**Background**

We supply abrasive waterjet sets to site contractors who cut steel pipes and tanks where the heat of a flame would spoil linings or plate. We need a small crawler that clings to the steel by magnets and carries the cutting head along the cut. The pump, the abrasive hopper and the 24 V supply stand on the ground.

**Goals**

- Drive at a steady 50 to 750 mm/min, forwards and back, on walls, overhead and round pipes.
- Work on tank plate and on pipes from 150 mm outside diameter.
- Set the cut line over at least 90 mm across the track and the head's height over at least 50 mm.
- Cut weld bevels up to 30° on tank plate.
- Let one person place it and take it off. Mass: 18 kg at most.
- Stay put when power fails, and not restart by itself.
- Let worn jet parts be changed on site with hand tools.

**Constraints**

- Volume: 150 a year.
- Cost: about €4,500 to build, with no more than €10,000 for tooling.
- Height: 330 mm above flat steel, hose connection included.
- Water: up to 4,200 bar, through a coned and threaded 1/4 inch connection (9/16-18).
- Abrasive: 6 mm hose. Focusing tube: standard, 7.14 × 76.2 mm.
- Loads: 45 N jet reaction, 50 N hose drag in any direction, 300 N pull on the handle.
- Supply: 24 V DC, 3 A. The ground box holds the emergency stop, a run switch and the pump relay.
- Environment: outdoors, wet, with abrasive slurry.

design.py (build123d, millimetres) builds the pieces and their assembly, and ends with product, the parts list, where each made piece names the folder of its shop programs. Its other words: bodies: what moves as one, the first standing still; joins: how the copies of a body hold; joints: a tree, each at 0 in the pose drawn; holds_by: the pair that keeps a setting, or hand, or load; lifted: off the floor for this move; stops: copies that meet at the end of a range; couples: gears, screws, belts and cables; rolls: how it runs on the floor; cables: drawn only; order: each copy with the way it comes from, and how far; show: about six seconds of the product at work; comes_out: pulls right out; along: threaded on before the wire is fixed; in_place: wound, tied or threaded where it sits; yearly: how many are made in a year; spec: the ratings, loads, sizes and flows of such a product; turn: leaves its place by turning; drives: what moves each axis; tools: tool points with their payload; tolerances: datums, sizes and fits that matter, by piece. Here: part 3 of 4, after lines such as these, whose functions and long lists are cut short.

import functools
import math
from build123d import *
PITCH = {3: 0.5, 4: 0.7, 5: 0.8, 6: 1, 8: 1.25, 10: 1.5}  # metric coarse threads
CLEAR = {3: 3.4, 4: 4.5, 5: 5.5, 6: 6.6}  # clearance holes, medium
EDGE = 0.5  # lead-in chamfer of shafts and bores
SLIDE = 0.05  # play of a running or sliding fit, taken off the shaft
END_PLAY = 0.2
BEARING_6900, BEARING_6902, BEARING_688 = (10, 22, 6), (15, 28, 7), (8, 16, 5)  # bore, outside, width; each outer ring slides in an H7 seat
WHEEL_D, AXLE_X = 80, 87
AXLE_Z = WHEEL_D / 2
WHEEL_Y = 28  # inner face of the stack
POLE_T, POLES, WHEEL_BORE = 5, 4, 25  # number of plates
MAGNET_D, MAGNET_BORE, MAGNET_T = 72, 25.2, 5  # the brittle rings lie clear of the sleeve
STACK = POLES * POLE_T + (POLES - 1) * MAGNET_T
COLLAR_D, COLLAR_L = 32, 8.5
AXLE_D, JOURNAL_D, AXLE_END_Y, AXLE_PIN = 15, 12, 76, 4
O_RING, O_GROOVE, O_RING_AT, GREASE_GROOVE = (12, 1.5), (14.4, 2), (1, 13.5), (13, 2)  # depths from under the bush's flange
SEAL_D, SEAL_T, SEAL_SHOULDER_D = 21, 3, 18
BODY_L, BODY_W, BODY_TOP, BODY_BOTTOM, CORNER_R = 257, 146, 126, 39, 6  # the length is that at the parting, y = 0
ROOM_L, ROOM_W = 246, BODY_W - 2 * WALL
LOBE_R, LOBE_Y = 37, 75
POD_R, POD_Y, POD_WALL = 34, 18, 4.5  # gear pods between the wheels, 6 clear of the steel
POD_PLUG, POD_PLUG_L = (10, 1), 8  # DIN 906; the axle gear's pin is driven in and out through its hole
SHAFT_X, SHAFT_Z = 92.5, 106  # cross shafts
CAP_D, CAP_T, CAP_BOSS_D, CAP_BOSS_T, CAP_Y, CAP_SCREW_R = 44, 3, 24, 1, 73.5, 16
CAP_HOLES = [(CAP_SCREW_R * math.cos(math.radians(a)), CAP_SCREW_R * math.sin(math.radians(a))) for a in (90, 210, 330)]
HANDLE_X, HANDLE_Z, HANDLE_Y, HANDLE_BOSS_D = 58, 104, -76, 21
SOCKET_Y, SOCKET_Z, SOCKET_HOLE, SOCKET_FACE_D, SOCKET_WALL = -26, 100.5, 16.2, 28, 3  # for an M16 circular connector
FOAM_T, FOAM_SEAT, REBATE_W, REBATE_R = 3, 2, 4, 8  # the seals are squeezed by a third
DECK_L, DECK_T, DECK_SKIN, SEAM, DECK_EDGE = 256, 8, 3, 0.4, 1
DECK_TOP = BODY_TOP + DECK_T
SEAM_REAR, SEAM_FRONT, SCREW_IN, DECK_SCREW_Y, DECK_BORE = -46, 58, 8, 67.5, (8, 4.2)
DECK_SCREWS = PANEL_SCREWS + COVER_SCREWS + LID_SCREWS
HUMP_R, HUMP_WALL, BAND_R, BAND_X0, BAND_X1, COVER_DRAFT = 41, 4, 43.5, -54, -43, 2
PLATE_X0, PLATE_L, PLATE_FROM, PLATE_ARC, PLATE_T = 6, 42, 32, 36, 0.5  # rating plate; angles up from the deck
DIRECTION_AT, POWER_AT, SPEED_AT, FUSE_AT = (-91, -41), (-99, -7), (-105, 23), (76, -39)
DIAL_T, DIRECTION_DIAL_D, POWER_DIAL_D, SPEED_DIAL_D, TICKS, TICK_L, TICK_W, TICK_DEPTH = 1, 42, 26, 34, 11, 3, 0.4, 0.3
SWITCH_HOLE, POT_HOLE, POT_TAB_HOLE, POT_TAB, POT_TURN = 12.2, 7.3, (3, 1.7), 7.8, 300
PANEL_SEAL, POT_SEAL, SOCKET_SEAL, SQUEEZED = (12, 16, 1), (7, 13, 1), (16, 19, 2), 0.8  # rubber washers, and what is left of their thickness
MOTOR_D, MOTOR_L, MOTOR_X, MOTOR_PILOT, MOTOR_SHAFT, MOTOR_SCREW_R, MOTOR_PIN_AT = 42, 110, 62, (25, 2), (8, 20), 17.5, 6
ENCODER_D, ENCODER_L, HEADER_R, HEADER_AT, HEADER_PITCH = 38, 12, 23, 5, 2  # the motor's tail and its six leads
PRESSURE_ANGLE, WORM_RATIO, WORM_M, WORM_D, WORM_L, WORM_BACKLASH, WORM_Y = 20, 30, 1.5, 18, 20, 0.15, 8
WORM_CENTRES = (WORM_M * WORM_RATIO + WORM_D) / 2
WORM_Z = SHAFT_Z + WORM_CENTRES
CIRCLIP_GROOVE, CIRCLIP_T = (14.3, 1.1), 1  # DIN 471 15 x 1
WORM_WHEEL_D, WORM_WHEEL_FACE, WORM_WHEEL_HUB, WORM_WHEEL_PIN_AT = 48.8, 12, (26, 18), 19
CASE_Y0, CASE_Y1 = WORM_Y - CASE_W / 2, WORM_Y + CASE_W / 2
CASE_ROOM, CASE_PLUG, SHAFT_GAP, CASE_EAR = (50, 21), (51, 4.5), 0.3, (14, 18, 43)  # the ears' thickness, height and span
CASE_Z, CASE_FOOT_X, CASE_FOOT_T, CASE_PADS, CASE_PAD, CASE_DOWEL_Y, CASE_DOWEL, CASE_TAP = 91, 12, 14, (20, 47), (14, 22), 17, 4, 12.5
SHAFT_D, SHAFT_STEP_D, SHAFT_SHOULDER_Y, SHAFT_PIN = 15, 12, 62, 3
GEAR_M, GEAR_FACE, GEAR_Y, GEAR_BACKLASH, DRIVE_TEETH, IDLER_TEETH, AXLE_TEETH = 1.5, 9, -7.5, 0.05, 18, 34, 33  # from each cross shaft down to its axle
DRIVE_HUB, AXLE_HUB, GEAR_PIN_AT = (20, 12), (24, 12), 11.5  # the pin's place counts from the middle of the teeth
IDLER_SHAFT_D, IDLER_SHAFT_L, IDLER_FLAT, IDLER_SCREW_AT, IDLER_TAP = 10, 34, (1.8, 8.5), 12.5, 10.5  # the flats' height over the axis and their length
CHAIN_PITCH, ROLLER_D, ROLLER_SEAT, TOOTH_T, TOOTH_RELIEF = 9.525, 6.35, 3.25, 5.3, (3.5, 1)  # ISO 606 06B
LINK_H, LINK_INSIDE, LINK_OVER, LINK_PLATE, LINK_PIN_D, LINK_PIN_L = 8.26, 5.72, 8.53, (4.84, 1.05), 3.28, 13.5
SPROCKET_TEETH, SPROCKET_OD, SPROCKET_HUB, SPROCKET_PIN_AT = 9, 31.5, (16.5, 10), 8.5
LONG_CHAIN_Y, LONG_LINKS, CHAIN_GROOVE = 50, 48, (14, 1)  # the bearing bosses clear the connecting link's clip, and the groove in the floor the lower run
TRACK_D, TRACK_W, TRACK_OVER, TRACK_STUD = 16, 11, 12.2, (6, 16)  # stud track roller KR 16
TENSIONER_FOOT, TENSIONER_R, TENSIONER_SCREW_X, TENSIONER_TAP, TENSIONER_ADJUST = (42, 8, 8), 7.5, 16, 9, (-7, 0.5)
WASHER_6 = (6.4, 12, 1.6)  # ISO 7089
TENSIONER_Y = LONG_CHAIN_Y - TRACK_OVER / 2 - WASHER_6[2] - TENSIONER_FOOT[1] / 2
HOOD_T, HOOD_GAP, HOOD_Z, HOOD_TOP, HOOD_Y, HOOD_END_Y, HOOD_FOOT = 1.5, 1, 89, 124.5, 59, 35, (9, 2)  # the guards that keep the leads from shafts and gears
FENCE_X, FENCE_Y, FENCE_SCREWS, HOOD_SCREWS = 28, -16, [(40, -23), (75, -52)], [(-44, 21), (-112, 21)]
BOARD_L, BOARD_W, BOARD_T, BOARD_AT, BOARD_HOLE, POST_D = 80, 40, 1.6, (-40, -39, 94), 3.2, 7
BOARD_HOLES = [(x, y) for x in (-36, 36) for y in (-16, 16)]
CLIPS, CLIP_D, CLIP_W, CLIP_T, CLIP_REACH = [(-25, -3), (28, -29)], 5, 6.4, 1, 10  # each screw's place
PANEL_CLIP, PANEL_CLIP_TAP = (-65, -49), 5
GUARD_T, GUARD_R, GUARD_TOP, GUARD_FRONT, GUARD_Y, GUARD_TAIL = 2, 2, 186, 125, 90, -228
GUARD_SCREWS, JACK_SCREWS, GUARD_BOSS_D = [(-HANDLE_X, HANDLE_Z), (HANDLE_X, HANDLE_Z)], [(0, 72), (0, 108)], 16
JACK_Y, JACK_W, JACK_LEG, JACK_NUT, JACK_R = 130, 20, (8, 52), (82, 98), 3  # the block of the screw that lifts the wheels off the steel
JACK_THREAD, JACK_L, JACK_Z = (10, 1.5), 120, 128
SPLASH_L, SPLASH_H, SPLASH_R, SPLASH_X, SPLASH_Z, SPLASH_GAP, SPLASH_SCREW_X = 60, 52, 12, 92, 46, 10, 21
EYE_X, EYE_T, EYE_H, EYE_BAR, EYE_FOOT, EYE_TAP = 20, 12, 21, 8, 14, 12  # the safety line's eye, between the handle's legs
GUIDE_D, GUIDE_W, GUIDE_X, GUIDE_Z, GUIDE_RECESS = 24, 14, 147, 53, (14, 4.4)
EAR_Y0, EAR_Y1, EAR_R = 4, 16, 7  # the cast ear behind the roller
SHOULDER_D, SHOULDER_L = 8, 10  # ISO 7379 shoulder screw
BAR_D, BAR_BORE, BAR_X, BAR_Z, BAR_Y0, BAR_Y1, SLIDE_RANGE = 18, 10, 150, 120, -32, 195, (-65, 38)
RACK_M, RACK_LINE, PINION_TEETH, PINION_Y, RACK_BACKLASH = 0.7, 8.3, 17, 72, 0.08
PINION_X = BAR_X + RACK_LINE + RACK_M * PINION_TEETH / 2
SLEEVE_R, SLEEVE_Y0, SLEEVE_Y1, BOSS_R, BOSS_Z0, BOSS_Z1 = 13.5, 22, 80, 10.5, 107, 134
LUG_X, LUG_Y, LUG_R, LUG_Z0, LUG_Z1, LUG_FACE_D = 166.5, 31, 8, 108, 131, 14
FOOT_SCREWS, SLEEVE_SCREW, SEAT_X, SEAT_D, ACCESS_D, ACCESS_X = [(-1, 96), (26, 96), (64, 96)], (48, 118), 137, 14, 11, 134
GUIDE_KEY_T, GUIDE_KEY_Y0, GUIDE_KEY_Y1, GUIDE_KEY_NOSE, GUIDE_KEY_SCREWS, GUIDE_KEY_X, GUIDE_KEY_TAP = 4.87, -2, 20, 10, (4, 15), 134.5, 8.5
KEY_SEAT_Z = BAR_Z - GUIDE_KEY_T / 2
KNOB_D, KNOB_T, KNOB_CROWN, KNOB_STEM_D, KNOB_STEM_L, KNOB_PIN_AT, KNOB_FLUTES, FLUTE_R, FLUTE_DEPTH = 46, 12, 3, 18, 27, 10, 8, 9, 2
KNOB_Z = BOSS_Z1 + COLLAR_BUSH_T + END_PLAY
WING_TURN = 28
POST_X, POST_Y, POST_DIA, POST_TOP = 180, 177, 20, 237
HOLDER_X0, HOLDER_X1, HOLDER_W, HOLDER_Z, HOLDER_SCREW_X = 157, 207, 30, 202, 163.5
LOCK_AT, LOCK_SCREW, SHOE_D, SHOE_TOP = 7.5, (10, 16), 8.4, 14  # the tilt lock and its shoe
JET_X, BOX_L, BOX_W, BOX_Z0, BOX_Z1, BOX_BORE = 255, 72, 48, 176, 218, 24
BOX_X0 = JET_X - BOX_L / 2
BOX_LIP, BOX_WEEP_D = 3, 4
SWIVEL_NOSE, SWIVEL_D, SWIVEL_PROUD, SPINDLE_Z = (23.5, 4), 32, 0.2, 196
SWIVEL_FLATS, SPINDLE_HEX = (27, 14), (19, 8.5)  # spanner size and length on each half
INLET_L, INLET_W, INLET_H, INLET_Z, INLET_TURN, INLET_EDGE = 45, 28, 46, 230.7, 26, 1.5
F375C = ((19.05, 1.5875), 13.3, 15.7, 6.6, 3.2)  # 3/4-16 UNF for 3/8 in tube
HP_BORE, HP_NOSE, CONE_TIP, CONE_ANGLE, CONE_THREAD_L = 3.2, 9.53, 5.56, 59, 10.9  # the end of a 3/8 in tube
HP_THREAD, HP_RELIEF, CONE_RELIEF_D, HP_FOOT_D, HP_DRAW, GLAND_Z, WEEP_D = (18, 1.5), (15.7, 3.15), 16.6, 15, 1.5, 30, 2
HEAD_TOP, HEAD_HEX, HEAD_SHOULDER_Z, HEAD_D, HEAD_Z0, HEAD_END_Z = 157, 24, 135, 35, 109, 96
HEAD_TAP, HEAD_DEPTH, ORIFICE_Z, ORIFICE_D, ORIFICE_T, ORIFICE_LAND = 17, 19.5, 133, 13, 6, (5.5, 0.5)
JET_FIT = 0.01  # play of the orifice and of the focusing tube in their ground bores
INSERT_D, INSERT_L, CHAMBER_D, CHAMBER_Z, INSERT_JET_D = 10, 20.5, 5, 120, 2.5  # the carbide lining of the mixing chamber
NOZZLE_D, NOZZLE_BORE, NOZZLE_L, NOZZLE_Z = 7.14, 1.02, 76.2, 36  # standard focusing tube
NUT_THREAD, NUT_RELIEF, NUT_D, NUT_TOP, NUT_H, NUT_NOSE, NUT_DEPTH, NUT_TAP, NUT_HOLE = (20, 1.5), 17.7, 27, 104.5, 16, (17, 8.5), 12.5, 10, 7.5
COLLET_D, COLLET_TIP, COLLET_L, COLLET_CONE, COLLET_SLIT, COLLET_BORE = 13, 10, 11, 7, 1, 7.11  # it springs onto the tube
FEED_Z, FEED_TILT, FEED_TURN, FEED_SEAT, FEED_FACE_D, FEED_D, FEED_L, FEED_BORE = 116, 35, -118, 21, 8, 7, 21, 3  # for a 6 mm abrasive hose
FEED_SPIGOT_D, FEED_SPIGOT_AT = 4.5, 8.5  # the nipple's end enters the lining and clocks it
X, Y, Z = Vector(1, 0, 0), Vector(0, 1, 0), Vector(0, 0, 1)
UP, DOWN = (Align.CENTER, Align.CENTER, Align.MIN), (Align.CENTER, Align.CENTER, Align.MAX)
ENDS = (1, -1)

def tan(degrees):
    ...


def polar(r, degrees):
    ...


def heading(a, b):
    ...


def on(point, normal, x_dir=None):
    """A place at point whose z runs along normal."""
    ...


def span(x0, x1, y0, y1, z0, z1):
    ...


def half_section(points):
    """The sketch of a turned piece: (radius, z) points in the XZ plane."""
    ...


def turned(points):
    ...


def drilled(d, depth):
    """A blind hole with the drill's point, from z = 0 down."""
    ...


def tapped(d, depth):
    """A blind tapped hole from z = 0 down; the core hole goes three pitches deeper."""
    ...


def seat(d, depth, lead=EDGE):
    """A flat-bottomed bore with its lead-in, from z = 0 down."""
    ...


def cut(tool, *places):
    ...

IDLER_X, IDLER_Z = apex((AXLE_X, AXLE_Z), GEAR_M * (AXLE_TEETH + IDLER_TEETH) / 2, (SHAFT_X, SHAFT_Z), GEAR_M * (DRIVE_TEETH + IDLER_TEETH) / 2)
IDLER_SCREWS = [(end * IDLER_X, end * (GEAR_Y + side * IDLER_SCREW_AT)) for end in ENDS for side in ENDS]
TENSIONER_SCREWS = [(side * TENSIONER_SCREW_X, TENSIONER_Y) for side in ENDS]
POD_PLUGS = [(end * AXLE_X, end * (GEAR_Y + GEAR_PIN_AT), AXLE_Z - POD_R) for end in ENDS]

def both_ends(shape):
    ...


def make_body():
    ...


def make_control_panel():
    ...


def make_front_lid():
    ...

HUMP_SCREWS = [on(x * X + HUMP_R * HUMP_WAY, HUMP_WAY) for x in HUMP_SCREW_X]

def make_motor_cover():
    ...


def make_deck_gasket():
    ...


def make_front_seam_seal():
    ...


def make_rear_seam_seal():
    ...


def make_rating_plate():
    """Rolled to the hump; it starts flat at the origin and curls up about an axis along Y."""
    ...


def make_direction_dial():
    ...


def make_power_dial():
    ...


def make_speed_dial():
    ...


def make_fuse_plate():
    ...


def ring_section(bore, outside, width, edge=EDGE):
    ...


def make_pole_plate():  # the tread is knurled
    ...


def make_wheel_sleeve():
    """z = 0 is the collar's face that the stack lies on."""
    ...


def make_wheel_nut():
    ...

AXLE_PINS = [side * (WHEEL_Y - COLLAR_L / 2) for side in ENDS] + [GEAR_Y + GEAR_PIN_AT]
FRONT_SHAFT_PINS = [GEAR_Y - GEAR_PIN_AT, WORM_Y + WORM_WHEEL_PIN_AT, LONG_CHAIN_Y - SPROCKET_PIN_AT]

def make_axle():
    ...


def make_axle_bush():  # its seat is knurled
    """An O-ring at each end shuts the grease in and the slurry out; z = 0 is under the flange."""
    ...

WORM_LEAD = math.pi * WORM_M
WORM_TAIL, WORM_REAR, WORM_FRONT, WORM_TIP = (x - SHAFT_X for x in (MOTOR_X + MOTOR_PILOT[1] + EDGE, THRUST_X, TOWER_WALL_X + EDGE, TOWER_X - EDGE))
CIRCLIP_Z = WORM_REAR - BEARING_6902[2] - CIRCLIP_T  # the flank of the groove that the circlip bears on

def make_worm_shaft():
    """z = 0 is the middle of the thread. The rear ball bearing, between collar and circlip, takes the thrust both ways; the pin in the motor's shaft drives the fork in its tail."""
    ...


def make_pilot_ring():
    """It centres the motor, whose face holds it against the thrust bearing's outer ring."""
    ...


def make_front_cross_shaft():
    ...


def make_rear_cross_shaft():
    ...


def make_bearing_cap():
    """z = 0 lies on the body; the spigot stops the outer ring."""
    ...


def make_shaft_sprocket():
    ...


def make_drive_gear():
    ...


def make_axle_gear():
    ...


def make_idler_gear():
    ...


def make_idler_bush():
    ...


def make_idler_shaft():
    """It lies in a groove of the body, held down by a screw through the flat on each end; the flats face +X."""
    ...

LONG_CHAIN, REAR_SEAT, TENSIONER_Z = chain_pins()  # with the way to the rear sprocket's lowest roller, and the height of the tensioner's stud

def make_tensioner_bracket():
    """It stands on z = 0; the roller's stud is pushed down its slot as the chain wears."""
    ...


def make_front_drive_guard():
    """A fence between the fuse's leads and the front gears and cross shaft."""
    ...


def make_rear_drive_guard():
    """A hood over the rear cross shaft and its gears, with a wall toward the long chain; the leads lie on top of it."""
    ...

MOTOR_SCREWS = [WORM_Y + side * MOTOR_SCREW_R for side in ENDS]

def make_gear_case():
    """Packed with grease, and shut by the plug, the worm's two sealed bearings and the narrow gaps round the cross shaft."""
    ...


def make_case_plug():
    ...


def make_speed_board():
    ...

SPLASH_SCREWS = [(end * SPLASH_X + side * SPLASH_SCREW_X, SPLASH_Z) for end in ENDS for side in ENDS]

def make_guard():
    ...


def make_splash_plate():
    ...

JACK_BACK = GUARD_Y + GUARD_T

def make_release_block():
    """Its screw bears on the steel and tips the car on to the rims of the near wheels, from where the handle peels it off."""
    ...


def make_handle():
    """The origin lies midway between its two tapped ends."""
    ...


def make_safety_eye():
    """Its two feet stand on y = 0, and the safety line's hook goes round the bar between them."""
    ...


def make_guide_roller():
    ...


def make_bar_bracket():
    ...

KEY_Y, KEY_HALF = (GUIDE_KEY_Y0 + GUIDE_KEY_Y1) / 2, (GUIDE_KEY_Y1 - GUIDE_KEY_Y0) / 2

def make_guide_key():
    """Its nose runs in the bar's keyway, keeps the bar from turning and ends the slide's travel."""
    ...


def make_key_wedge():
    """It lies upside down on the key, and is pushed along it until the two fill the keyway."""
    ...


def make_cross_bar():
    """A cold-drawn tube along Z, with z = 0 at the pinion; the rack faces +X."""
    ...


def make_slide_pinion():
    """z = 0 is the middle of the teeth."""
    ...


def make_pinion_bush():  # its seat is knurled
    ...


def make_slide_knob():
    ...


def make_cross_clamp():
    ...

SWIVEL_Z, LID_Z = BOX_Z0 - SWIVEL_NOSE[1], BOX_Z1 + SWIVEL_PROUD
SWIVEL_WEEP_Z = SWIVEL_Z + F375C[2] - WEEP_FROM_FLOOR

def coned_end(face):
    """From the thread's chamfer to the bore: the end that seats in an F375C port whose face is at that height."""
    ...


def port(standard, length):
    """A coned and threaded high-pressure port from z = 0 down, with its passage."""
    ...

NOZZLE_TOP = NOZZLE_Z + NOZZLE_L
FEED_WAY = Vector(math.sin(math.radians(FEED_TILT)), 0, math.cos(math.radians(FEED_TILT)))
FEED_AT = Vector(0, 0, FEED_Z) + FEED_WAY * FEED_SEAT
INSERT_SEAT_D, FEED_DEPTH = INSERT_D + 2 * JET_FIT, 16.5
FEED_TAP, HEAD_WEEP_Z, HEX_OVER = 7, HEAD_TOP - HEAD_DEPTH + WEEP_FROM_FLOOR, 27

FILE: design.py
def make_mixing_body():
    """Drawn at its height on the jet's axis, with the abrasive port toward +X. The orifice's pocket and seat and the focusing tube's guide are ground from above in one holding."""
    pocket, guide = (ORIFICE_D + JET_FIT) / 2, (NOZZLE_D + JET_FIT) / 2
    core, thread, relief, lead = (HP_THREAD[0] - HP_THREAD[1]) / 2, NUT_THREAD[0] / 2, NUT_RELIEF / 2, 1
    with BuildPart() as body:
        revolve(half_section([(guide + EDGE, HEAD_END_Z), (thread - lead, HEAD_END_Z), (thread, HEAD_END_Z + lead), (thread, HEAD_Z0 - HP_RELIEF[1]), (relief, HEAD_Z0 - HP_RELIEF[1]), (relief, HEAD_Z0),
                              (HEAD_D / 2 - 1.5, HEAD_Z0), (HEAD_D / 2, HEAD_Z0 + 1.5), (HEAD_D / 2, HEAD_SHOULDER_Z - 1.5), (HEAD_D / 2 - 1.5, HEAD_SHOULDER_Z), (HEX_OVER / 2, HEAD_SHOULDER_Z),
                              (HEX_OVER / 2, HEAD_TOP - 1), (HEX_OVER / 2 - 1, HEAD_TOP), (HP_THREAD[0] / 2, HEAD_TOP), (HP_THREAD[0] / 2, HEAD_TOP - HEAD_TAP), (core, HEAD_TOP - HEAD_TAP), (core, HEAD_TOP - HEAD_DEPTH),
                              (pocket + 0.3, HEAD_TOP - HEAD_DEPTH), (pocket, HEAD_TOP - HEAD_DEPTH - 0.3), (pocket, ORIFICE_Z), (INSERT_SEAT_D / 2, ORIFICE_Z), (INSERT_SEAT_D / 2, NOZZLE_TOP),
                              (guide, NOZZLE_TOP), (guide, HEAD_END_Z + EDGE)]), Axis.Z)
        with BuildSketch(Plane.XY.offset(HEAD_SHOULDER_Z)):
            Circle(HEAD_D)
            RegularPolygon(HEAD_HEX / 2, 6, major_radius=False, rotation=30, mode=Mode.SUBTRACT)
        extrude(amount=HEAD_TOP - HEAD_SHOULDER_Z, mode=Mode.SUBTRACT)
        feed = on(FEED_AT, FEED_WAY, Y)
        cut(Solid.make_cylinder(FEED_FACE_D / 2, FEED_L), feed)
        cut(tapped(6, FEED_TAP), feed)
        cut(drilled(6 - PITCH[6], FEED_DEPTH), feed)
        cut(Solid.make_cylinder(WEEP_D / 2, HEAD_HEX / 2), on((-HEAD_HEX / 4, 0, HEAD_WEEP_Z), -X))
    return body.part


FEED_THREAD_L, FEED_RELIEF, FEED_END = 5.5, (4.7, 1.5), FEED_SEAT - FEED_SPIGOT_AT - END_PLAY
FEED_GROOVE, FEED_GROOVES_AT = (6.4, 1.5), (12, 16)  # they keep the hose on


def make_abrasive_nipple():
    r, R, relief, spigot = FEED_BORE / 2, FEED_D / 2, FEED_RELIEF[0] / 2, FEED_SPIGOT_D / 2
    with BuildPart() as nipple:
        revolve(half_section([(r, -FEED_END), (spigot - 0.3, -FEED_END), (spigot, 0.3 - FEED_END), (spigot, -FEED_THREAD_L), (3 - EDGE, -FEED_THREAD_L), (3, EDGE - FEED_THREAD_L), (3, -FEED_RELIEF[1]),
                              (relief, -FEED_RELIEF[1]), (relief, 0), (R, 0), (R, FEED_L - EDGE), (R - EDGE, FEED_L), (r, FEED_L)]), Axis.Z)
        cut(turned([(FEED_GROOVE[0] / 2, 0), (R, 0), (R, FEED_GROOVE[1]), (FEED_GROOVE[0] / 2, FEED_GROOVE[1])]), *[Pos(0, 0, z) for z in FEED_GROOVES_AT])
    return nipple.part


def make_collet():
    """Its back, at z = 0, floats on the mixing body's end, so it grips the tube and leaves the aim to the guide."""
    with BuildPart() as collet:
        revolve(half_section([(COLLET_BORE / 2, 0), (COLLET_D / 2, 0), (COLLET_D / 2, COLLET_L - COLLET_CONE), (COLLET_TIP / 2, COLLET_L), (COLLET_BORE / 2 + 0.3, COLLET_L), (COLLET_BORE / 2, COLLET_L - 0.3)]), Axis.Z)
        add(span(0, COLLET_D, -COLLET_SLIT / 2, COLLET_SLIT / 2, 0, COLLET_L), mode=Mode.SUBTRACT)
    return collet.part


def make_collet_nut():  # its rim is knurled
    """z = 0 is its upper face; the cone in its nose closes the collet."""
    floor = COLLET_CONE + HP_DRAW
    R, core, low = NUT_D / 2, (NUT_THREAD[0] - NUT_THREAD[1]) / 2, -NUT_H - NUT_NOSE[1]
    return turned([(NUT_HOLE / 2, low), (NUT_NOSE[0] / 2 - 1.5, low), (NUT_NOSE[0] / 2, low + 1.5), (NUT_NOSE[0] / 2, -NUT_H), (R - 2, -NUT_H), (R, 2 - NUT_H), (R, -1), (R - 1, 0),
                   (NUT_THREAD[0] / 2, 0), (NUT_THREAD[0] / 2, -NUT_TAP), (core, -NUT_TAP), (core, -NUT_DEPTH), (COLLET_D / 2, -NUT_DEPTH),
                   ((COLLET_D - (COLLET_D - COLLET_TIP) * floor / COLLET_CONE) / 2, -NUT_DEPTH - floor), (NUT_HOLE / 2, -NUT_DEPTH - floor)])


# ======================================================================== Bought parts
def socket_screw(d, length, head, socket, depth):
    """The head's section, (radius, z) from the shank outward and up to the axis, on a shank with a hexagon socket."""
    lead = 0.12 * d
    with BuildPart() as screw:
        revolve(half_section([(0, -length), (d / 2 - lead, -length), (d / 2, lead - length), *head]), Axis.Z)
        with BuildSketch(Plane.XY.offset(head[-1][1])):
            RegularPolygon(socket / 2, 6, major_radius=False)
        extrude(amount=-depth, mode=Mode.SUBTRACT)
    return screw.part


@functools.cache
def make_cap_screw(d, length):  # ISO 4762
    head, socket = {3: (5.5, 2.5), 4: (7, 3), 5: (8.5, 4), 6: (10, 5)}[d]
    return socket_screw(d, length, [(d / 2, 0), (head / 2, 0), (head / 2, 0.9 * d), (head / 2 - 0.1 * d, d), (0, d)], socket, 0.55 * d)


@functools.cache
def make_button_screw(d, length):  # ISO 7380
    head, high, socket = {3: (5.7, 1.65, 2), 4: (7.6, 2.2, 2.5), 6: (10.5, 3.3, 4)}[d]
    return socket_screw(d, length, [(d / 2, 0), (head / 2, 0), (head / 2, 0.15 * high), (0.42 * head, 0.55 * high), (0.25 * head, high), (0, high)], socket, 0.6 * high)


def make_countersunk_screw():  # ISO 10642 M3 x 10
    return socket_screw(3, 10, [(1.5, -1.86), (3.36, 0), (0, 0)], 2, 1.3)


def make_set_screw():  # ISO 4026 M10 x 16
    return socket_screw(*LOCK_SCREW, [(LOCK_SCREW[0] / 2, 0), (0, 0)], 5, 6)


def make_pod_plug():  # DIN 906 M10 x 1
    return socket_screw(POD_PLUG[0], POD_PLUG_L, [(POD_PLUG[0] / 2, 0), (0, 0)], 5, 4)


def make_circlip():  # DIN 471 15 x 1
    r = CIRCLIP_GROOVE[0] / 2
    with BuildPart() as ring:
        with BuildSketch():
            with Locations((0, 0.45)):
                Circle(r + 1.75)
            Rectangle(10, r + 3.6, align=(Align.CENTER, Align.MAX))
            Circle(r + 3.6, mode=Mode.INTERSECT)
            Circle(r, mode=Mode.SUBTRACT)
            Rectangle(3.3, 2 * r, align=(Align.CENTER, Align.MAX), mode=Mode.SUBTRACT)
            with Locations(*[(side * 3.35, -8.4) for side in ENDS]):
                Circle(1.7 / 2, mode=Mode.SUBTRACT)
        extrude(amount=CIRCLIP_T)
    return ring.part


def make_tensioner_stud():
    """The track roller's stud; z = 0 is the middle of the roller, and the thread points to -Z."""
    r, half, side, end = TRACK_STUD[0] / 2, TRACK_OVER / 2, TRACK_W / 2 + SLIDE, -TRACK_OVER / 2 - TRACK_STUD[1]
    return turned([(0, end), (r - EDGE, end), (r, end + EDGE), (r, -half), (6, -half), (6, -side), (5, -side), (5, side), (6, side), (6, half), (0, half)])


def make_shoulder_screw():  # ISO 7379 8 x 10, M6
    return socket_screw(6, 11, [(3, -2.6), (2.3, -2.6), (2.3, 0), (SHOULDER_D / 2, 0), (SHOULDER_D / 2, SHOULDER_L), (6.5, SHOULDER_L), (6.5, SHOULDER_L + 5), (6, SHOULDER_L + 5.5), (0, SHOULDER_L + 5.5)], 4, 3.3)


def make_wing_screw():  # M6 x 25, with a tall boss and round wings
    with BuildPart() as screw:
        revolve(half_section([(0, -25), (2.4, -25), (3, -24.4), (3, 0), (5.5, 0), (5, 15), (4, 17), (0, 17)]), Axis.Z)
        with BuildSketch(Plane.XZ):
            with GridLocations(24, 0, 2, 1):
                with Locations((0, 19)):
                    Circle(7.5)
            Polygon((-4, 7), (4, 7), (16, 13), (10, 18), (4, 15), (-4, 15), (-10, 18), (-16, 13), align=None)
        extrude(amount=1.3, both=True)
    return screw.part


@functools.cache
def make_ring(bore, outside, thick):
    """Washers, spacers, magnets and the rings of bearings."""
    with BuildPart() as ring:
        Cylinder(outside / 2, thick, align=UP)
        Hole(bore / 2)
    return ring.part


def make_inner_ring(size):
    return make_ring(size[0], size[0] + 0.32 * (size[1] - size[0]), size[2])


def make_outer_ring(size):
    return turned(ring_section(size[0] + 0.32 * (size[1] - size[0]) + 0.1, size[1], size[2], 0.3))


def make_shaft_seal():
    r, R = AXLE_D / 2, SEAL_D / 2
    return turned([(r - 0.15, 2.2), (r + 0.6, 0), (R, 0), (R, SEAL_T), (R - 0.9, SEAL_T), (R - 0.9, 0.9), (r + 1.1, 0.9), (r + 0.5, 2.8)])


def make_o_ring():
    with BuildPart() as ring:
        Torus(sum(O_RING) / 2, O_RING[1] / 2)
    return ring.part


def make_hexagon_nut(d, flats, thick):
    with BuildPart() as nut:
        with BuildSketch():
            RegularPolygon(flats / 2, 6, major_radius=False)
            Circle(d / 2, mode=Mode.SUBTRACT)
        extrude(amount=thick)
    return nut.part


def make_lock_nut():  # ISO 10511 M4
    with BuildPart() as nut:
        add(make_hexagon_nut(4, 7, 3.2))
        revolve(half_section([(2, 3.2), (3.3, 3.2), (2.8, 5), (2, 5)]), Axis.Z)
    return nut.part


@functools.cache
def make_spring_pin(d, length):  # ISO 8752, centred on the origin
    with BuildPart() as pin:
        Cylinder(d / 2, length)
        chamfer(pin.edges().filter_by(GeomType.CIRCLE), 0.1 * d)
        Hole(0.3 * d)
        add(span(-0.06 * d, 0.06 * d, -d, 0, -length, length), mode=Mode.SUBTRACT)
    return pin.part


def make_dowel(d, length):  # ISO 2338
    return turned([(0, 0), (0.4 * d, 0), (d / 2, 0.1 * d), (d / 2, length - 0.1 * d), (0.4 * d, length), (0, length)])


STAR_D, STAR_H, STAR_HUB, STAR_ANCHOR = 50, 34, (18, 17), (11, 19)  # DIN 6336


def make_release_knob():
    """Its hub's face lies on z = 0."""
    with BuildPart() as knob:
        with BuildSketch(Plane.XY.offset(STAR_HUB[1])) as star:
            Circle(STAR_D / 2)
            with PolarLocations(0.56 * STAR_D, 7):
                Circle(0.15 * STAR_D, mode=Mode.SUBTRACT)
            fillet(star.vertices(), 3)
        extrude(amount=STAR_H - STAR_HUB[1])
        fillet(knob.faces().sort_by(Axis.Z)[-1].edges(), 2)
        Cylinder(STAR_HUB[0] / 2, STAR_HUB[1], align=UP)
        Cylinder(STAR_ANCHOR[0] / 2, STAR_ANCHOR[1], align=UP, mode=Mode.SUBTRACT)
    return knob.part


def make_release_screw():
    r, anchor = JACK_THREAD[0] / 2, STAR_ANCHOR[0] / 2
    return turned([(0, -JACK_L), (r - 1.5, -JACK_L), (r, 1.5 - JACK_L), (r, 0), (anchor, 0), (anchor, STAR_ANCHOR[1]), (0, STAR_ANCHOR[1])])


def make_cable_clip():
    """A nylon P-clip: its screw stands on the origin, and its loop lies toward +X."""
    R = CLIP_D / 2 + CLIP_T
    with BuildPart() as clip:
        with BuildSketch(Plane.XZ):
            with Locations((-CLIP_W / 2, 0)):
                Rectangle(CLIP_REACH + CLIP_W / 2, 2 * CLIP_T, align=(Align.MIN, Align.MIN))
            with Locations((CLIP_REACH, R)):
                Circle(R)
                Circle(CLIP_D / 2, mode=Mode.SUBTRACT)
        extrude(amount=CLIP_W / 2, both=True)
        Hole(CLEAR[3] / 2)
    return clip.part


MOTOR_HOLES = [polar(MOTOR_SCREW_R, a) for a in (0, 90, 180, 270)]


def make_motor():
    """Gearbox, motor and encoder: the mounting face lies on z = 0, the shaft points to +Z and the leads to -Y."""
    R, tail, pilot = MOTOR_D / 2, ENCODER_L - MOTOR_L, MOTOR_PILOT[0] / 2 - 0.02
    with BuildPart() as motor:
        revolve(half_section([(0, -MOTOR_L), (ENCODER_D / 2 - 1, -MOTOR_L), (ENCODER_D / 2, 1 - MOTOR_L), (ENCODER_D / 2, tail), (R, tail), (R, -EDGE), (R - EDGE, 0), (pilot, 0), (pilot, MOTOR_PILOT[1]), (0, MOTOR_PILOT[1])]), Axis.Z)
        with Locations((0, 0, MOTOR_PILOT[1])):
            Hole(MOTOR_SHAFT[0] / 2 + 0.03, MOTOR_D / 2)
        with Locations(*MOTOR_HOLES):
            Hole(4 / 2, 8)
        add(span(-7, 7, -HEADER_R, 0, HEADER_AT - 2.5 - MOTOR_L, HEADER_AT + 2.5 - MOTOR_L))
    return motor.part


def make_motor_shaft():
    r, foot = MOTOR_SHAFT[0] / 2 - 0.005, MOTOR_PILOT[1] + 1 - MOTOR_D / 2
    with BuildPart() as shaft:
        revolve(half_section([(0, foot), (r, foot), (r, MOTOR_SHAFT[1] - EDGE), (r - EDGE, MOTOR_SHAFT[1]), (0, MOTOR_SHAFT[1])]), Axis.Z)
        with Locations(on((0, 0, MOTOR_PIN_AT), X)):
            Hole(SHAFT_PIN / 2)
    return shaft.part

def tooth_gap(z):
    """What the worm sweeps out of its wheel in the plane at z; the worm lies on +X and runs along Y."""
    pitch, tip = WORM_M * WORM_RATIO / 2, WORM_D / 2 + 1.25 * WORM_M
    root = WORM_CENTRES - math.sqrt(tip ** 2 - z ** 2) + 0.001

    def flank(r, side):
        turns = []
        for out in (tip - 2.4 * WORM_M * k / 24 for k in range(25)):  # down the worm's flank
            high = WORM_CENTRES - math.sqrt(out ** 2 - z ** 2)
            along = WORM_LEAD * math.asin(z / out) / math.tau + side * (WORM_LEAD / 4 + WORM_BACKLASH / 2 + (WORM_D / 2 - out) * tan(PRESSURE_ANGLE))
            turns += [end * math.acos(high / r) - (end * math.sqrt(r ** 2 - high ** 2) - along) / pitch for end in ENDS if high <= r]
        return polar(r, side * math.degrees(max(side * turn for turn in turns)))

    with BuildSketch(Plane.XY.offset(z)) as gap:
        with BuildLine():
            left, right = (Spline(*[flank(root + (WORM_WHEEL_D / 2 + 0.3 - root) * share, side) for share in (0, 0.1, 0.3, 0.5, 0.75, 1)]) for side in ENDS)
            Line(left @ 0, right @ 0)
            Line(left @ 1, right @ 1)
        make_face()
    return gap.sketch.faces()[0]


def make_slow_worm_wheel():
    """Throated to wrap the worm, with a tooth on +X; the hub points to +Z."""
    half, hub = WORM_WHEEL_FACE / 2, WORM_WHEEL_HUB[0] / 2
    end = half + WORM_WHEEL_HUB[1]
    with BuildPart() as gap:
        loft([tooth_gap((half + 0.1) * k / 2) for k in range(-2, 3)])
    with BuildPart() as wheel:
        revolve(half_section([(0, -half), (WORM_WHEEL_D / 2, -half), (WORM_WHEEL_D / 2, half), (hub, half), (hub, end - EDGE), (hub - EDGE, end), (0, end)]), Axis.Z)
        with BuildSketch(Plane.XZ):
            with Locations((WORM_CENTRES, 0)):
                Circle(WORM_D / 2 - WORM_M)
        revolve(axis=Axis.Z, mode=Mode.SUBTRACT)
        with PolarLocations(0, WORM_RATIO, 180 / WORM_RATIO):
            add(gap.part, mode=Mode.SUBTRACT)
        cut(seat(SHAFT_D, end + half), Pos(0, 0, end))
        cut(seat(SHAFT_D, 1), on((0, 0, -half), -Z))
        with Locations(on((0, 0, WORM_WHEEL_PIN_AT), X)):
            Hole(SHAFT_PIN / 2)
    return wheel.part


def make_chain(pins):
    """Inner and outer links in the XY plane."""
    with BuildPart() as chain:
        links = [Location((p + q) / 2, (0, 0, math.degrees(math.atan2(q.Y - p.Y, q.X - p.X)))) for p, q in zip(pins, pins[1:] + pins[:1])]
        inner = (LINK_OVER - LINK_INSIDE) / 2
        for places, middle, thick in ((links[::2], LINK_INSIDE / 2 + inner / 2, inner), (links[1::2], *LINK_PLATE)):
            with BuildSketch(Plane.XY.offset(middle), Plane.XY.offset(-middle)):
                with Locations(*places):
                    SlotCenterToCenter(CHAIN_PITCH, LINK_H)
            extrude(amount=thick / 2, both=True)
        with Locations(*pins):
            add(turned([(0, -LINK_PIN_L / 2), (LINK_PIN_D / 2, -LINK_PIN_L / 2), (LINK_PIN_D / 2, -LINK_INSIDE / 2), (ROLLER_D / 2, -LINK_INSIDE / 2), (ROLLER_D / 2, LINK_INSIDE / 2),
                        (LINK_PIN_D / 2, LINK_INSIDE / 2), (LINK_PIN_D / 2, LINK_PIN_L / 2), (0, LINK_PIN_L / 2)]))
    return chain.part


TOGGLE_CASE, TOGGLE_LUG, TOGGLE_LUG_AT, TOGGLE_BUSH, TOGGLE_PIVOT, TOGGLE_THROW = (13, 12.7, 9.5), 4, (4.7, 2.4), 10, 6.5, 13


def make_toggle_body(rows):
    """A sealed toggle with an M12 bush; its flange seats on a rubber washer behind the panel at z = 0."""
    with BuildPart() as toggle:
        Box(*TOGGLE_CASE, align=DOWN)
        Cylinder(PANEL_SEAL[1] / 2, 1.5, align=DOWN)
        Cylinder(12 / 2, TOGGLE_BUSH, align=UP)
        with Locations((0, 0, TOGGLE_PIVOT - 4.1)):
            Cylinder(4.05, TOGGLE_BUSH, align=UP, mode=Mode.SUBTRACT)
        with Locations(*[(row * TOGGLE_LUG_AT[0], side * TOGGLE_LUG_AT[1], -TOGGLE_CASE[2]) for row in rows for side in ENDS]):
            Box(0.8, 2, TOGGLE_LUG, align=DOWN)
    return toggle.part


def make_toggle_lever():
    with BuildPart() as lever:
        Sphere(4)
        Cone(2, 3, 19, align=UP)
        with Locations((0, 0, 19)):
            Sphere(3)
    return lever.part


def make_potentiometer():
    """Its front plate seats on a rubber washer behind the panel at z = 0; the lugs point to -Y."""
    with BuildPart() as body:
        Cylinder(16.5 / 2, 8.5, align=DOWN)
        add([span(-7, 7, -12.5, 0, -3.3, -1.9), span(POT_TAB - 0.45, POT_TAB + 0.45, -1.2, 1.2, -0.5, 2.3)])
        with Locations(*[(x, -8.75, -3.55) for x in (-5, 0, 5)]):
            Box(2.2, 17.5, 0.5)
        Cylinder(7 / 2, 7, align=UP)
        with Locations((0, 0, 7)):
            Hole(3.06, 8.5)
    return body.part


def make_potentiometer_shaft():
    with BuildPart() as shaft:
        revolve(half_section([(0, -1.4), (3, -1.4), (3, 19.5), (2.5, 20), (0, 20)]), Axis.Z)
        add(span(1.5, 4, -4, 4, 10, 21), mode=Mode.SUBTRACT)
    return shaft.part


def make_speed_knob():
    """A fluted knob for a 6 mm D shaft; its flat and its pointer lie toward +Y."""
    with BuildPart() as knob:
        Cylinder(12.5, 3, align=UP)
        with BuildSketch(Plane.XY.offset(3)):
            Circle(12.5)
            with PolarLocations(12.75, 24, 7.5):
                Circle(1.475, mode=Mode.SUBTRACT)
        extrude(amount=13)
        with Locations((0, 0, 16)):
            Cone(12.5, 11.7, 1, align=UP)
        Cylinder(10.5, 3, align=UP, mode=Mode.SUBTRACT)
        cut(make_ring(9.5, 21, 14.5), Location())
        with BuildSketch():
            Circle(3)
            with Locations((0, 4.5)):
                Rectangle(6, 6, mode=Mode.SUBTRACT)
        extrude(amount=14, mode=Mode.SUBTRACT)
        add(span(-0.6, 0.6, 2.5, 10, 16.6, 17), mode=Mode.SUBTRACT)
    return knob.part


FUSE_DEPTH = 24


def make_fuse_holder():
    """Its flange seats on a rubber washer on the lid at z = 0."""
    with BuildPart() as holder:
        revolve(half_section([(0, -FUSE_DEPTH), (5, -FUSE_DEPTH), (5, -11), (6, -11), (6, 0), (8, 0), (8, 4), (5.5, 5), (5.5, 9), (7.5, 10), (7.5, 20), (6.5, 21), (0, 21)]), Axis.Z)
        with Locations((0, -3, -FUSE_DEPTH), (0, 3, -FUSE_DEPTH)):
            Box(2.8, 0.5, 5, align=DOWN)
    return holder.part


SOCKET_SPOTS, SOCKET_BACK = [polar(3.8, 18 + 72 * k) for k in range(5)], 10


def make_supply_socket():
    """Its flange seats on a rubber washer behind the wall at z = 0."""
    with BuildPart() as socket:
        revolve(half_section([(0, -7.5), (8, -7.5), (8, -2.5), (9.5, -2.5), (9.5, 0), (8, 0), (8, 13.1), (7.6, 13.5), (6.6, 13.5), (6.6, 1), (0, 1)]), Axis.Z)
        with Locations(*[(x, y, -SOCKET_BACK) for x, y in SOCKET_SPOTS]):
            Cylinder(0.75, SOCKET_BACK + 11.5, align=UP)
        add(span(-1.1, 1.1, 6, 7.2, 1, 14), mode=Mode.SUBTRACT)  # key slot
    return socket.part


def make_swivel_body():
    """An in-line swivel, whose seal and thrust bearing aren't drawn; at its height on the jet's axis."""
    nose, R, bore = SWIVEL_NOSE[0] / 2, (SWIVEL_D - SLIDE) / 2, F375C[0][0] / 2 + SLIDE
    with BuildPart() as body:
        revolve(half_section([(0, SWIVEL_Z), (nose - EDGE, SWIVEL_Z), (nose, SWIVEL_Z + EDGE), (nose, BOX_Z0 + BOX_LIP), (R - EDGE, BOX_Z0 + BOX_LIP), (R, BOX_Z0 + BOX_LIP + EDGE), (R, LID_Z),
                              (bore, LID_Z), (bore, SPINDLE_Z), (0, SPINDLE_Z)]), Axis.Z)
        add(both_ends(span(-R, R, SWIVEL_FLATS[0] / 2, R + 1, HOLDER_Z - SWIVEL_FLATS[1] / 2, HOLDER_Z + SWIVEL_FLATS[1] / 2)), mode=Mode.SUBTRACT)
        cut(port(F375C, SPINDLE_Z - SWIVEL_Z), on((0, 0, SWIVEL_Z), -Z))
        cut(Solid.make_cylinder(WEEP_D / 2, SWIVEL_D / 2), on((0, 0, SWIVEL_WEEP_Z), Y))  # the port's weep hole
    return body.part


SPINDLE_THREAD = (INLET_Z - HP_DRAW, INLET_Z + CONE_THREAD_L)


def make_swivel_spindle():
    with BuildPart() as spindle:
        revolve(half_section([(HP_BORE / 2, SPINDLE_Z), (F375C[0][0] / 2, SPINDLE_Z), *coned_end(INLET_Z)]), Axis.Z)
        with BuildSketch(Plane.XY.offset(LID_Z + EDGE)):
            RegularPolygon(SPINDLE_HEX[0] / 2 + SLIDE, 6, major_radius=False)
            Circle(HP_BORE, mode=Mode.SUBTRACT)
        extrude(amount=SPINDLE_HEX[1])
    return spindle.part


def make_orifice():
    """The inlet tube seals on the raised land round the jewel."""
    land, face = ORIFICE_LAND[0] / 2, ORIFICE_T - ORIFICE_LAND[1]
    return turned([(1.2, 0), (ORIFICE_D / 2, 0), (ORIFICE_D / 2, face), (land, face), (land, ORIFICE_T), (1, ORIFICE_T), (1, face), (0.165, face), (0.165, ORIFICE_T - 1.5), (0.5, ORIFICE_T - 1.5)])


def make_mixing_insert():
    """At its height on the jet's axis; the focusing tube butts on its underside."""
    top = NOZZLE_TOP + INSERT_L
    with BuildPart() as insert:
        revolve(half_section([(CHAMBER_D / 2, NOZZLE_TOP), (INSERT_D / 2 - 0.3, NOZZLE_TOP), (INSERT_D / 2, NOZZLE_TOP + 0.3), (INSERT_D / 2, top), (INSERT_JET_D / 2, top), (INSERT_JET_D / 2, CHAMBER_Z + 2),
                              (CHAMBER_D / 2, CHAMBER_Z)]), Axis.Z)
        cut(Solid.make_cylinder(FEED_BORE / 2, FEED_SEAT), on((0, 0, FEED_Z), FEED_WAY, Y))
        cut(Solid.make_cylinder(FEED_SPIGOT_D / 2 + SLIDE, FEED_SEAT), on(Z * FEED_Z + FEED_WAY * FEED_SPIGOT_AT, FEED_WAY, Y))
    return insert.part


def make_focusing_tube():
    return turned([(NOZZLE_BORE / 2, 0), (1.7, 0), (NOZZLE_D / 2, 7), (NOZZLE_D / 2, NOZZLE_L), (2.6, NOZZLE_L), (NOZZLE_BORE / 2, NOZZLE_L - 8)])


# ======================================================================== Places
def across(x, y, z, turn, way=Y):
    """A place on an axis along Y, with its x turned so far up from +X."""
    return on((x, y, z), way, X.rotate(Axis.Y, -turn))


def meshing(turn, teeth, way, other):
    """Where a tooth of the other gear points, if it lies that way from a gear with a tooth at turn."""
    step = 360 / other
    return (way + 180 + (way - turn) * teeth / other - 90) % step + 90 - step / 2


HALF_TURN = Rot(0, 0, 180)  # the rear drive is the front one turned round
TURNS, DRIVE_TURNS = (Location(), HALF_TURN), (90, -REAR_SEAT)
IDLER_TURNS = [meshing(turn, DRIVE_TEETH, heading((SHAFT_X, SHAFT_Z), (IDLER_X, IDLER_Z)), IDLER_TEETH) for turn in DRIVE_TURNS]
AXLE_TURNS = [meshing(turn, IDLER_TEETH, heading((IDLER_X, IDLER_Z), (AXLE_X, AXLE_Z)), AXLE_TEETH) for turn in IDLER_TURNS]
DRIVE_GEARS = [end * across(SHAFT_X, GEAR_Y, SHAFT_Z, turn, -Y) for end, turn in zip(TURNS, DRIVE_TURNS)]
IDLERS = [end * across(IDLER_X, GEAR_Y, IDLER_Z, turn, -Y) for end, turn in zip(TURNS, IDLER_TURNS)]
AXLES = [end * across(AXLE_X, 0, AXLE_Z, turn) for end, turn in zip(TURNS, AXLE_TURNS)]
WHEELS = [axle * on((0, 0, side * WHEEL_Y), side * Z) for axle in AXLES for side in ENDS]
SHAFTS = [across(SHAFT_X, 0, SHAFT_Z, 90), across(-SHAFT_X, 0, SHAFT_Z, REAR_SEAT)]
SIDES = [(end, side) for end in ENDS for side in ENDS]
CAPS = [on((end * SHAFT_X, side * CAP_Y, SHAFT_Z), side * Y, -side * X) for end, side in SIDES]
SHAFT_BEARINGS = [on((end * SHAFT_X, side * SHAFT_SHOULDER_Y, SHAFT_Z), side * Y) for end, side in SIDES]
BUSHES = [on((end * AXLE_X, side * LOBE_Y, AXLE_Z), side * Y) for end, side in SIDES]
SPROCKETS = [shaft * on((0, 0, LONG_CHAIN_Y), -Z) for shaft in SHAFTS]
MOTOR, WORM = (on((x, WORM_Y, WORM_Z), X, -Z) for x in (MOTOR_X, SHAFT_X))
THRUST_BEARING, NOSE_BEARING = WORM * Pos(0, 0, WORM_REAR - BEARING_6902[2]), WORM * Pos(0, 0, WORM_FRONT)
TENSIONER = on((0, LONG_CHAIN_Y, TENSIONER_Z), Y)
CLIP_PLACES = [Pos(x, y, BOARD_AT[2]) * Rot(0, 0, -90) for x, y in CLIPS] + [on((*PANEL_CLIP, BODY_TOP), -Z, Y)]
UNDER_DECK = DECK_TOP - DECK_SKIN
BEHIND_PANEL, ON_LID, ON_DIAL = UNDER_DECK - SQUEEZED * PANEL_SEAL[2], DECK_TOP + DIAL_T + SQUEEZED * PANEL_SEAL[2], DECK_TOP + DIAL_T
SOCKET = on((SQUEEZED * SOCKET_SEAL[2] - ROOM_L / 2, SOCKET_Y, SOCKET_Z), -X)
HEAD = Pos(JET_X, POST_Y, 0) * Rot(0, 0, FEED_TURN)
INLET = Pos(JET_X, POST_Y, INLET_Z) * Rot(0, 0, INLET_TURN)
ACROSS = on((0, 0, 0), X)
TILT_LOCK = on((BOX_X0 + LOCK_AT, POST_Y, HOLDER_Z), Y)

if __name__ == "__main__":
    plate, magnet, sleeve, wheel_nut = make_pole_plate(), make_ring(MAGNET_BORE, MAGNET_D, MAGNET_T), make_wheel_sleeve(), make_wheel_nut()
    axle, bush, seal, cap, cap_screw = make_axle(), make_axle_bush(), make_shaft_seal(), make_bearing_cap(), make_countersunk_screw()
    sprocket, drive_gear, idler_gear, axle_gear, splash = make_shaft_sprocket(), make_drive_gear(), make_idler_gear(), make_axle_gear(), make_splash_plate()
    outer_ring, o_ring, idler_bush, idler_shaft, pod_plug = make_outer_ring(BEARING_6900), make_o_ring(), make_idler_bush(), make_idler_shaft(), make_pod_plug()
    dowel, lock_nut, panel_nut, clip = make_dowel(CASE_DOWEL, 16), make_lock_nut(), make_hexagon_nut(12, 14, 2), make_cable_clip()
    splash_y = GUARD_Y + GUARD_T + SPLASH_GAP
    assembly = Compound(children=[
        Location() * make_body(),  # Body-1
        *[place * bush for place in BUSHES],  # Axle bush
        *[place * Pos(0, 0, -at) * o_ring for place in BUSHES for at in O_RING_AT],  # Bush O-ring
        *[on((end * AXLE_X, side * (POD_Y - SEAL_T), AXLE_Z), side * Y) * seal for end, side in SIDES],  # Axle seal
        *[place * axle for place in AXLES],  # Axle
        *[place * sleeve for place in WHEELS],  # Wheel sleeve
        *[place * Pos(0, 0, k * (POLE_T + MAGNET_T)) * plate for place in WHEELS for k in range(POLES)],  # Pole plate
        *[place * Pos(0, 0, POLE_T + k * (POLE_T + MAGNET_T)) * magnet for place in WHEELS for k in range(POLES - 1)],  # Ring magnet
        *[place * Pos(0, 0, STACK) * wheel_nut for place in WHEELS],  # Wheel nut
        *[place * Pos(0, 0, -COLLAR_L / 2) * ACROSS * make_spring_pin(AXLE_PIN, 30) for place in WHEELS],  # Wheel pin
        *[place * Pos(0, 0, GEAR_Y) * axle_gear for place in AXLES],  # Axle gear
        *[place * Pos(0, 0, AXLE_PINS[2]) * ACROSS * make_spring_pin(AXLE_PIN, 24) for place in AXLES],  # Axle gear pin
        SHAFTS[0] * make_front_cross_shaft(),  # Front cross shaft-1
        SHAFTS[1] * make_rear_cross_shaft(),  # Rear cross shaft-1
        *[place * sprocket for place in SPROCKETS],  # Shaft sprocket
        *[place * Pos(0, 0, SPROCKET_PIN_AT) * ACROSS * make_spring_pin(SHAFT_PIN, 16) for place in SPROCKETS],  # Shaft sprocket pin
        *[place * drive_gear for place in DRIVE_GEARS],  # Drive gear
        *[place * Pos(0, 0, GEAR_PIN_AT) * ACROSS * make_spring_pin(SHAFT_PIN, 20) for place in DRIVE_GEARS],  # Drive gear pin
        *[place * idler_gear for place in IDLERS],  # Idler gear
        *[place * Pos(0, 0, GEAR_FACE / 2) * idler_bush for place in IDLERS],  # Idler bush
        *[end * across(IDLER_X, GEAR_Y, IDLER_Z, 90) * idler_shaft for end in TURNS],  # Idler shaft
        *[Pos(x, y, IDLER_Z + IDLER_FLAT[0]) * make_cap_screw(4, 16) for x, y in IDLER_SCREWS],  # Idler screw
        *[on(at, -Z) * pod_plug for at in POD_PLUGS],  # Pod plug
        on((0, LONG_CHAIN_Y, 0), -Y) * make_chain(LONG_CHAIN),  # Long chain-1
        Pos(0, TENSIONER_Y, CASE_Z) * make_tensioner_bracket(),  # Tensioner bracket-1
        *[Pos(x, y, CASE_Z + TENSIONER_FOOT[2]) * make_cap_screw(4, 16) for x, y in TENSIONER_SCREWS],  # Tensioner screw
        TENSIONER * make_tensioner_stud(),  # Tensioner stud-1
        TENSIONER * Pos(0, 0, -TRACK_W / 2) * make_ring(10 + SLIDE, TRACK_D, TRACK_W),  # Tensioner roller-1
        *[on((0, TENSIONER_Y + side * TENSIONER_FOOT[1] / 2, TENSIONER_Z), side * Y) * make_ring(*WASHER_6) for side in ENDS],  # Tensioner washer
        on((0, TENSIONER_Y - TENSIONER_FOOT[1] / 2 - WASHER_6[2], TENSIONER_Z), -Y) * make_hexagon_nut(6, 10, 3.2),  # Tensioner nut-1
        Location() * make_front_drive_guard(),  # Front drive guard-1
        Location() * make_rear_drive_guard(),  # Rear drive guard-1
        *[Pos(x, y, BOARD_AT[2] + HOOD_FOOT[1]) * make_cap_screw(3, 6) for x, y in FENCE_SCREWS + HOOD_SCREWS],  # Drive guard screw
        *[place * make_inner_ring(BEARING_6900) for place in SHAFT_BEARINGS],  # Shaft bearing inner ring
        *[place * outer_ring for place in SHAFT_BEARINGS],  # Shaft bearing outer ring
        *[place * cap for place in CAPS],  # Bearing cap
        *[place * Pos(x, y, CAP_T - 0.09) * cap_screw for place in CAPS for x, y in CAP_HOLES],  # Cap screw
        on((SHAFT_X, WORM_Y, SHAFT_Z), Y, Z) * make_slow_worm_wheel(),  # Slow worm wheel-1
        Pos(SHAFT_X, FRONT_SHAFT_PINS[1], SHAFT_Z) * make_spring_pin(SHAFT_PIN, 26),  # Worm wheel pin-1
        WORM * make_worm_shaft(),  # Worm shaft-1
        THRUST_BEARING * make_inner_ring(BEARING_6902),  # Worm rear bearing inner ring-1
        THRUST_BEARING * make_outer_ring(BEARING_6902),  # Worm rear bearing outer ring-1
        NOSE_BEARING * make_inner_ring(BEARING_688),  # Worm front bearing inner ring-1
        NOSE_BEARING * make_outer_ring(BEARING_688),  # Worm front bearing outer ring-1
        WORM * Pos(0, 0, CIRCLIP_Z) * make_circlip(),  # Worm circlip-1
        MOTOR * make_pilot_ring(),  # Pilot ring-1
        Location() * make_gear_case(),  # Gear case-1
        on((SHAFT_X, CASE_Y1, SHAFT_Z), -Y) * make_case_plug(),  # Case plug-1
        *[Pos(x, CASE_DOWEL_Y, CASE_Z - 7.5) * dowel for x in CASE_PADS],  # Case dowel
        *[Pos(x, WORM_Y, CASE_Z + CASE_FOOT_T) * make_cap_screw(5, 25) for x in CASE_PADS],  # Case screw
        MOTOR * make_motor(),  # Motor-1
        MOTOR * make_motor_shaft(),  # Motor shaft-1
        Pos(MOTOR_X + MOTOR_PIN_AT, WORM_Y, WORM_Z) * make_spring_pin(SHAFT_PIN, 14),  # Motor worm pin-1
        *[on((MOTOR_X + CASE_EAR[0], y, WORM_Z), X) * make_cap_screw(4, 20) for y in MOTOR_SCREWS],  # Motor screw
        Pos(BOARD_AT) * make_speed_board(),  # Speed board-1
        *[Pos(BOARD_AT) * Pos(x, y, BOARD_T) * make_cap_screw(3, 6) for x, y in BOARD_HOLES],  # Board screw
        *[place * clip for place in CLIP_PLACES],  # Cable clip
        *[place * Pos(0, 0, 2 * CLIP_T) * make_cap_screw(3, 6) for place in CLIP_PLACES],  # Clip screw
        SOCKET * make_supply_socket(),  # Supply socket-1
        SOCKET * make_ring(*SOCKET_SEAL),  # Socket seal-1
        on((-ROOM_L / 2 - SOCKET_WALL, SOCKET_Y, SOCKET_Z), -X) * make_hexagon_nut(16, 19, 2.5),  # Socket nut-1
        Pos(0, 0, BODY_TOP - FOAM_SEAT) * make_deck_gasket(),  # Deck gasket-1
        Pos(0, 0, BODY_TOP) * make_control_panel(),  # Control panel-1
        Pos(0, 0, BODY_TOP) * make_motor_cover(),  # Motor cover-1
        Pos(0, 0, BODY_TOP) * make_front_lid(),  # Front lid-1
        Pos(0, 0, BODY_TOP) * make_front_seam_seal(),  # Front seam seal-1
        Pos(0, 0, BODY_TOP) * make_rear_seam_seal(),  # Rear seam seal-1
        *[Pos(x, y, DECK_TOP - DECK_BORE[1]) * make_cap_screw(4, 10) for x, y in DECK_SCREWS],  # Deck screw
        Pos(PLATE_X0, 0, BODY_TOP) * Rot(-PLATE_FROM, 0, 0) * on((0, -HUMP_R - PLATE_T, 0), Y, Z) * make_rating_plate(),  # Rating plate-1
        *[Pos(0, 0, BODY_TOP) * place * make_button_screw(3, 4) for place in HUMP_SCREWS],  # Cover screw
        Pos(*DIRECTION_AT, DECK_TOP) * make_direction_dial(),  # Direction dial-1
        Pos(*POWER_AT, DECK_TOP) * make_power_dial(),  # Power dial-1
        Pos(*SPEED_AT, DECK_TOP) * make_speed_dial(),  # Speed dial-1
        Pos(*DIRECTION_AT, BEHIND_PANEL) * make_toggle_body((-1, 0, 1)),  # Direction switch-1
        Pos(*DIRECTION_AT, BEHIND_PANEL + TOGGLE_PIVOT) * make_toggle_lever(),  # Direction lever-1
        Pos(*POWER_AT, BEHIND_PANEL) * make_toggle_body((-1, 0)),  # Power switch-1
        Pos(*POWER_AT, BEHIND_PANEL + TOGGLE_PIVOT) * Rot(0, -TOGGLE_THROW, 0) * make_toggle_lever(),  # Power lever-1
        *[Pos(*at, z) * panel_nut for at, z in ((DIRECTION_AT, ON_DIAL), (POWER_AT, ON_DIAL), (FUSE_AT, UNDER_DECK - 2))],  # Panel nut
        *[Pos(*at, z) * make_ring(*PANEL_SEAL) for at, z in ((DIRECTION_AT, BEHIND_PANEL), (POWER_AT, BEHIND_PANEL), (FUSE_AT, ON_LID - PANEL_SEAL[2]))],  # Panel seal
        Pos(*SPEED_AT, BEHIND_PANEL) * make_ring(*POT_SEAL),  # Potentiometer seal-1
        Pos(*SPEED_AT, BEHIND_PANEL) * Rot(0, 0, 90) * make_potentiometer(),  # Speed potentiometer-1
        Pos(*SPEED_AT, BEHIND_PANEL) * make_potentiometer_shaft(),  # Potentiometer shaft-1
        Pos(*SPEED_AT, ON_DIAL) * make_hexagon_nut(7, 10, 2),  # Potentiometer nut-1
        Pos(*SPEED_AT, BEHIND_PANEL + 7) * Rot(0, 0, -90) * make_speed_knob(),  # Speed knob-1
        Pos(*FUSE_AT, DECK_TOP) * make_fuse_plate(),  # Fuse plate-1
        Pos(*FUSE_AT, ON_LID) * make_fuse_holder(),  # Fuse holder-1
        Pos(0, HANDLE_Y, HANDLE_Z) * make_handle(),  # Handle-1
        *[on((side * HANDLE_X, -ROOM_W / 2 + WASHER_6[2], HANDLE_Z), Y) * make_cap_screw(6, 20) for side in ENDS],  # Handle screw
        *[on((side * HANDLE_X, -ROOM_W / 2, HANDLE_Z), Y) * make_ring(*WASHER_6) for side in ENDS],  # Washer
        Pos(0, HANDLE_Y, HANDLE_Z) * make_safety_eye(),  # Safety eye-1
        *[on((side * EYE_X, -ROOM_W / 2 + WASHER_6[2], HANDLE_Z), Y) * make_cap_screw(6, 20) for side in ENDS],  # Eye screw
        *[on((side * EYE_X, -ROOM_W / 2, HANDLE_Z), Y) * make_ring(*WASHER_6) for side in ENDS],  # Eye washer
        Location() * make_guard(),  # Guard-1
        *[on((x, GUARD_Y + GUARD_T, z), Y) * make_button_screw(6, 12) for x, z in GUARD_SCREWS],  # Guard screw
        Location() * make_release_block(),  # Release block-1
        *[on((x, JACK_BACK + JACK_LEG[0], z), Y) * make_cap_screw(6, 20) for x, z in JACK_SCREWS],  # Block screw
        Pos(0, JACK_Y, JACK_Z) * make_release_screw(),  # Release screw-1
        Pos(0, JACK_Y, JACK_Z) * make_release_knob(),  # Release knob-1
        *[on((end * SPLASH_X, splash_y, SPLASH_Z), Y) * splash for end in ENDS],  # Splash plate
        *[on((x, GUARD_Y + GUARD_T, z), Y) * make_ring(4.3, 8, SPLASH_GAP) for x, z in SPLASH_SCREWS],  # Splash spacer
        *[on((x, splash_y + GUARD_T, z), Y) * make_button_screw(4, 20) for x, z in SPLASH_SCREWS],  # Splash screw
        *[on((x, GUARD_Y, z), -Y) * lock_nut for x, z in SPLASH_SCREWS],  # Splash nut
        on((GUIDE_X, EAR_Y0 - END_PLAY, GUIDE_Z), -Y) * make_guide_roller(),  # Guide roller-1
        on((GUIDE_X, EAR_Y0, GUIDE_Z), -Y) * make_shoulder_screw(),  # Roller screw-1
        Location() * make_bar_bracket(),  # Bar bracket-1
        *[on((SEAT_X, y, z), X) * make_ring(*WASHER_6) for y, z in FOOT_SCREWS],  # Washer
        *[on((SEAT_X + WASHER_6[2], y, z), X) * make_cap_screw(6, 16) for y, z in FOOT_SCREWS],  # Bracket screw
        on((ACCESS_X, *SLEEVE_SCREW), X) * make_cap_screw(6, 12),  # Sleeve screw-1
        Pos(0, KEY_Y, KEY_SEAT_Z) * make_guide_key(),  # Guide key-1
        on((0, KEY_Y, KEY_SEAT_Z + GUIDE_KEY_T), -Z) * make_key_wedge(),  # Key wedge-1
        *[Pos(GUIDE_KEY_X, y, KEY_SEAT_Z + GUIDE_KEY_T) * make_cap_screw(5, 12) for y in GUIDE_KEY_SCREWS],  # Key screw

        Pos(LUG_X, LUG_Y, LUG_Z1) * Rot(0, 0, WING_TURN) * make_wing_screw(),  # Wing screw-1
        on((BAR_X, PINION_Y, BAR_Z), Y) * make_cross_bar(),  # Cross bar-1
        on((PINION_X, PINION_Y, BAR_Z), Z, -X) * make_slide_pinion(),  # Slide pinion-1
        Pos(PINION_X, PINION_Y, BOSS_Z1) * make_pinion_bush(),  # Pinion bush-1
        Pos(PINION_X, PINION_Y, KNOB_Z) * make_slide_knob(),  # Slide knob-1
        on((PINION_X, PINION_Y, KNOB_Z + KNOB_PIN_AT), X) * make_spring_pin(SHAFT_PIN, 16),  # Knob pin-1
        Pos(POST_X, POST_Y, BAR_Z) * make_cross_clamp(),  # Cross clamp-1
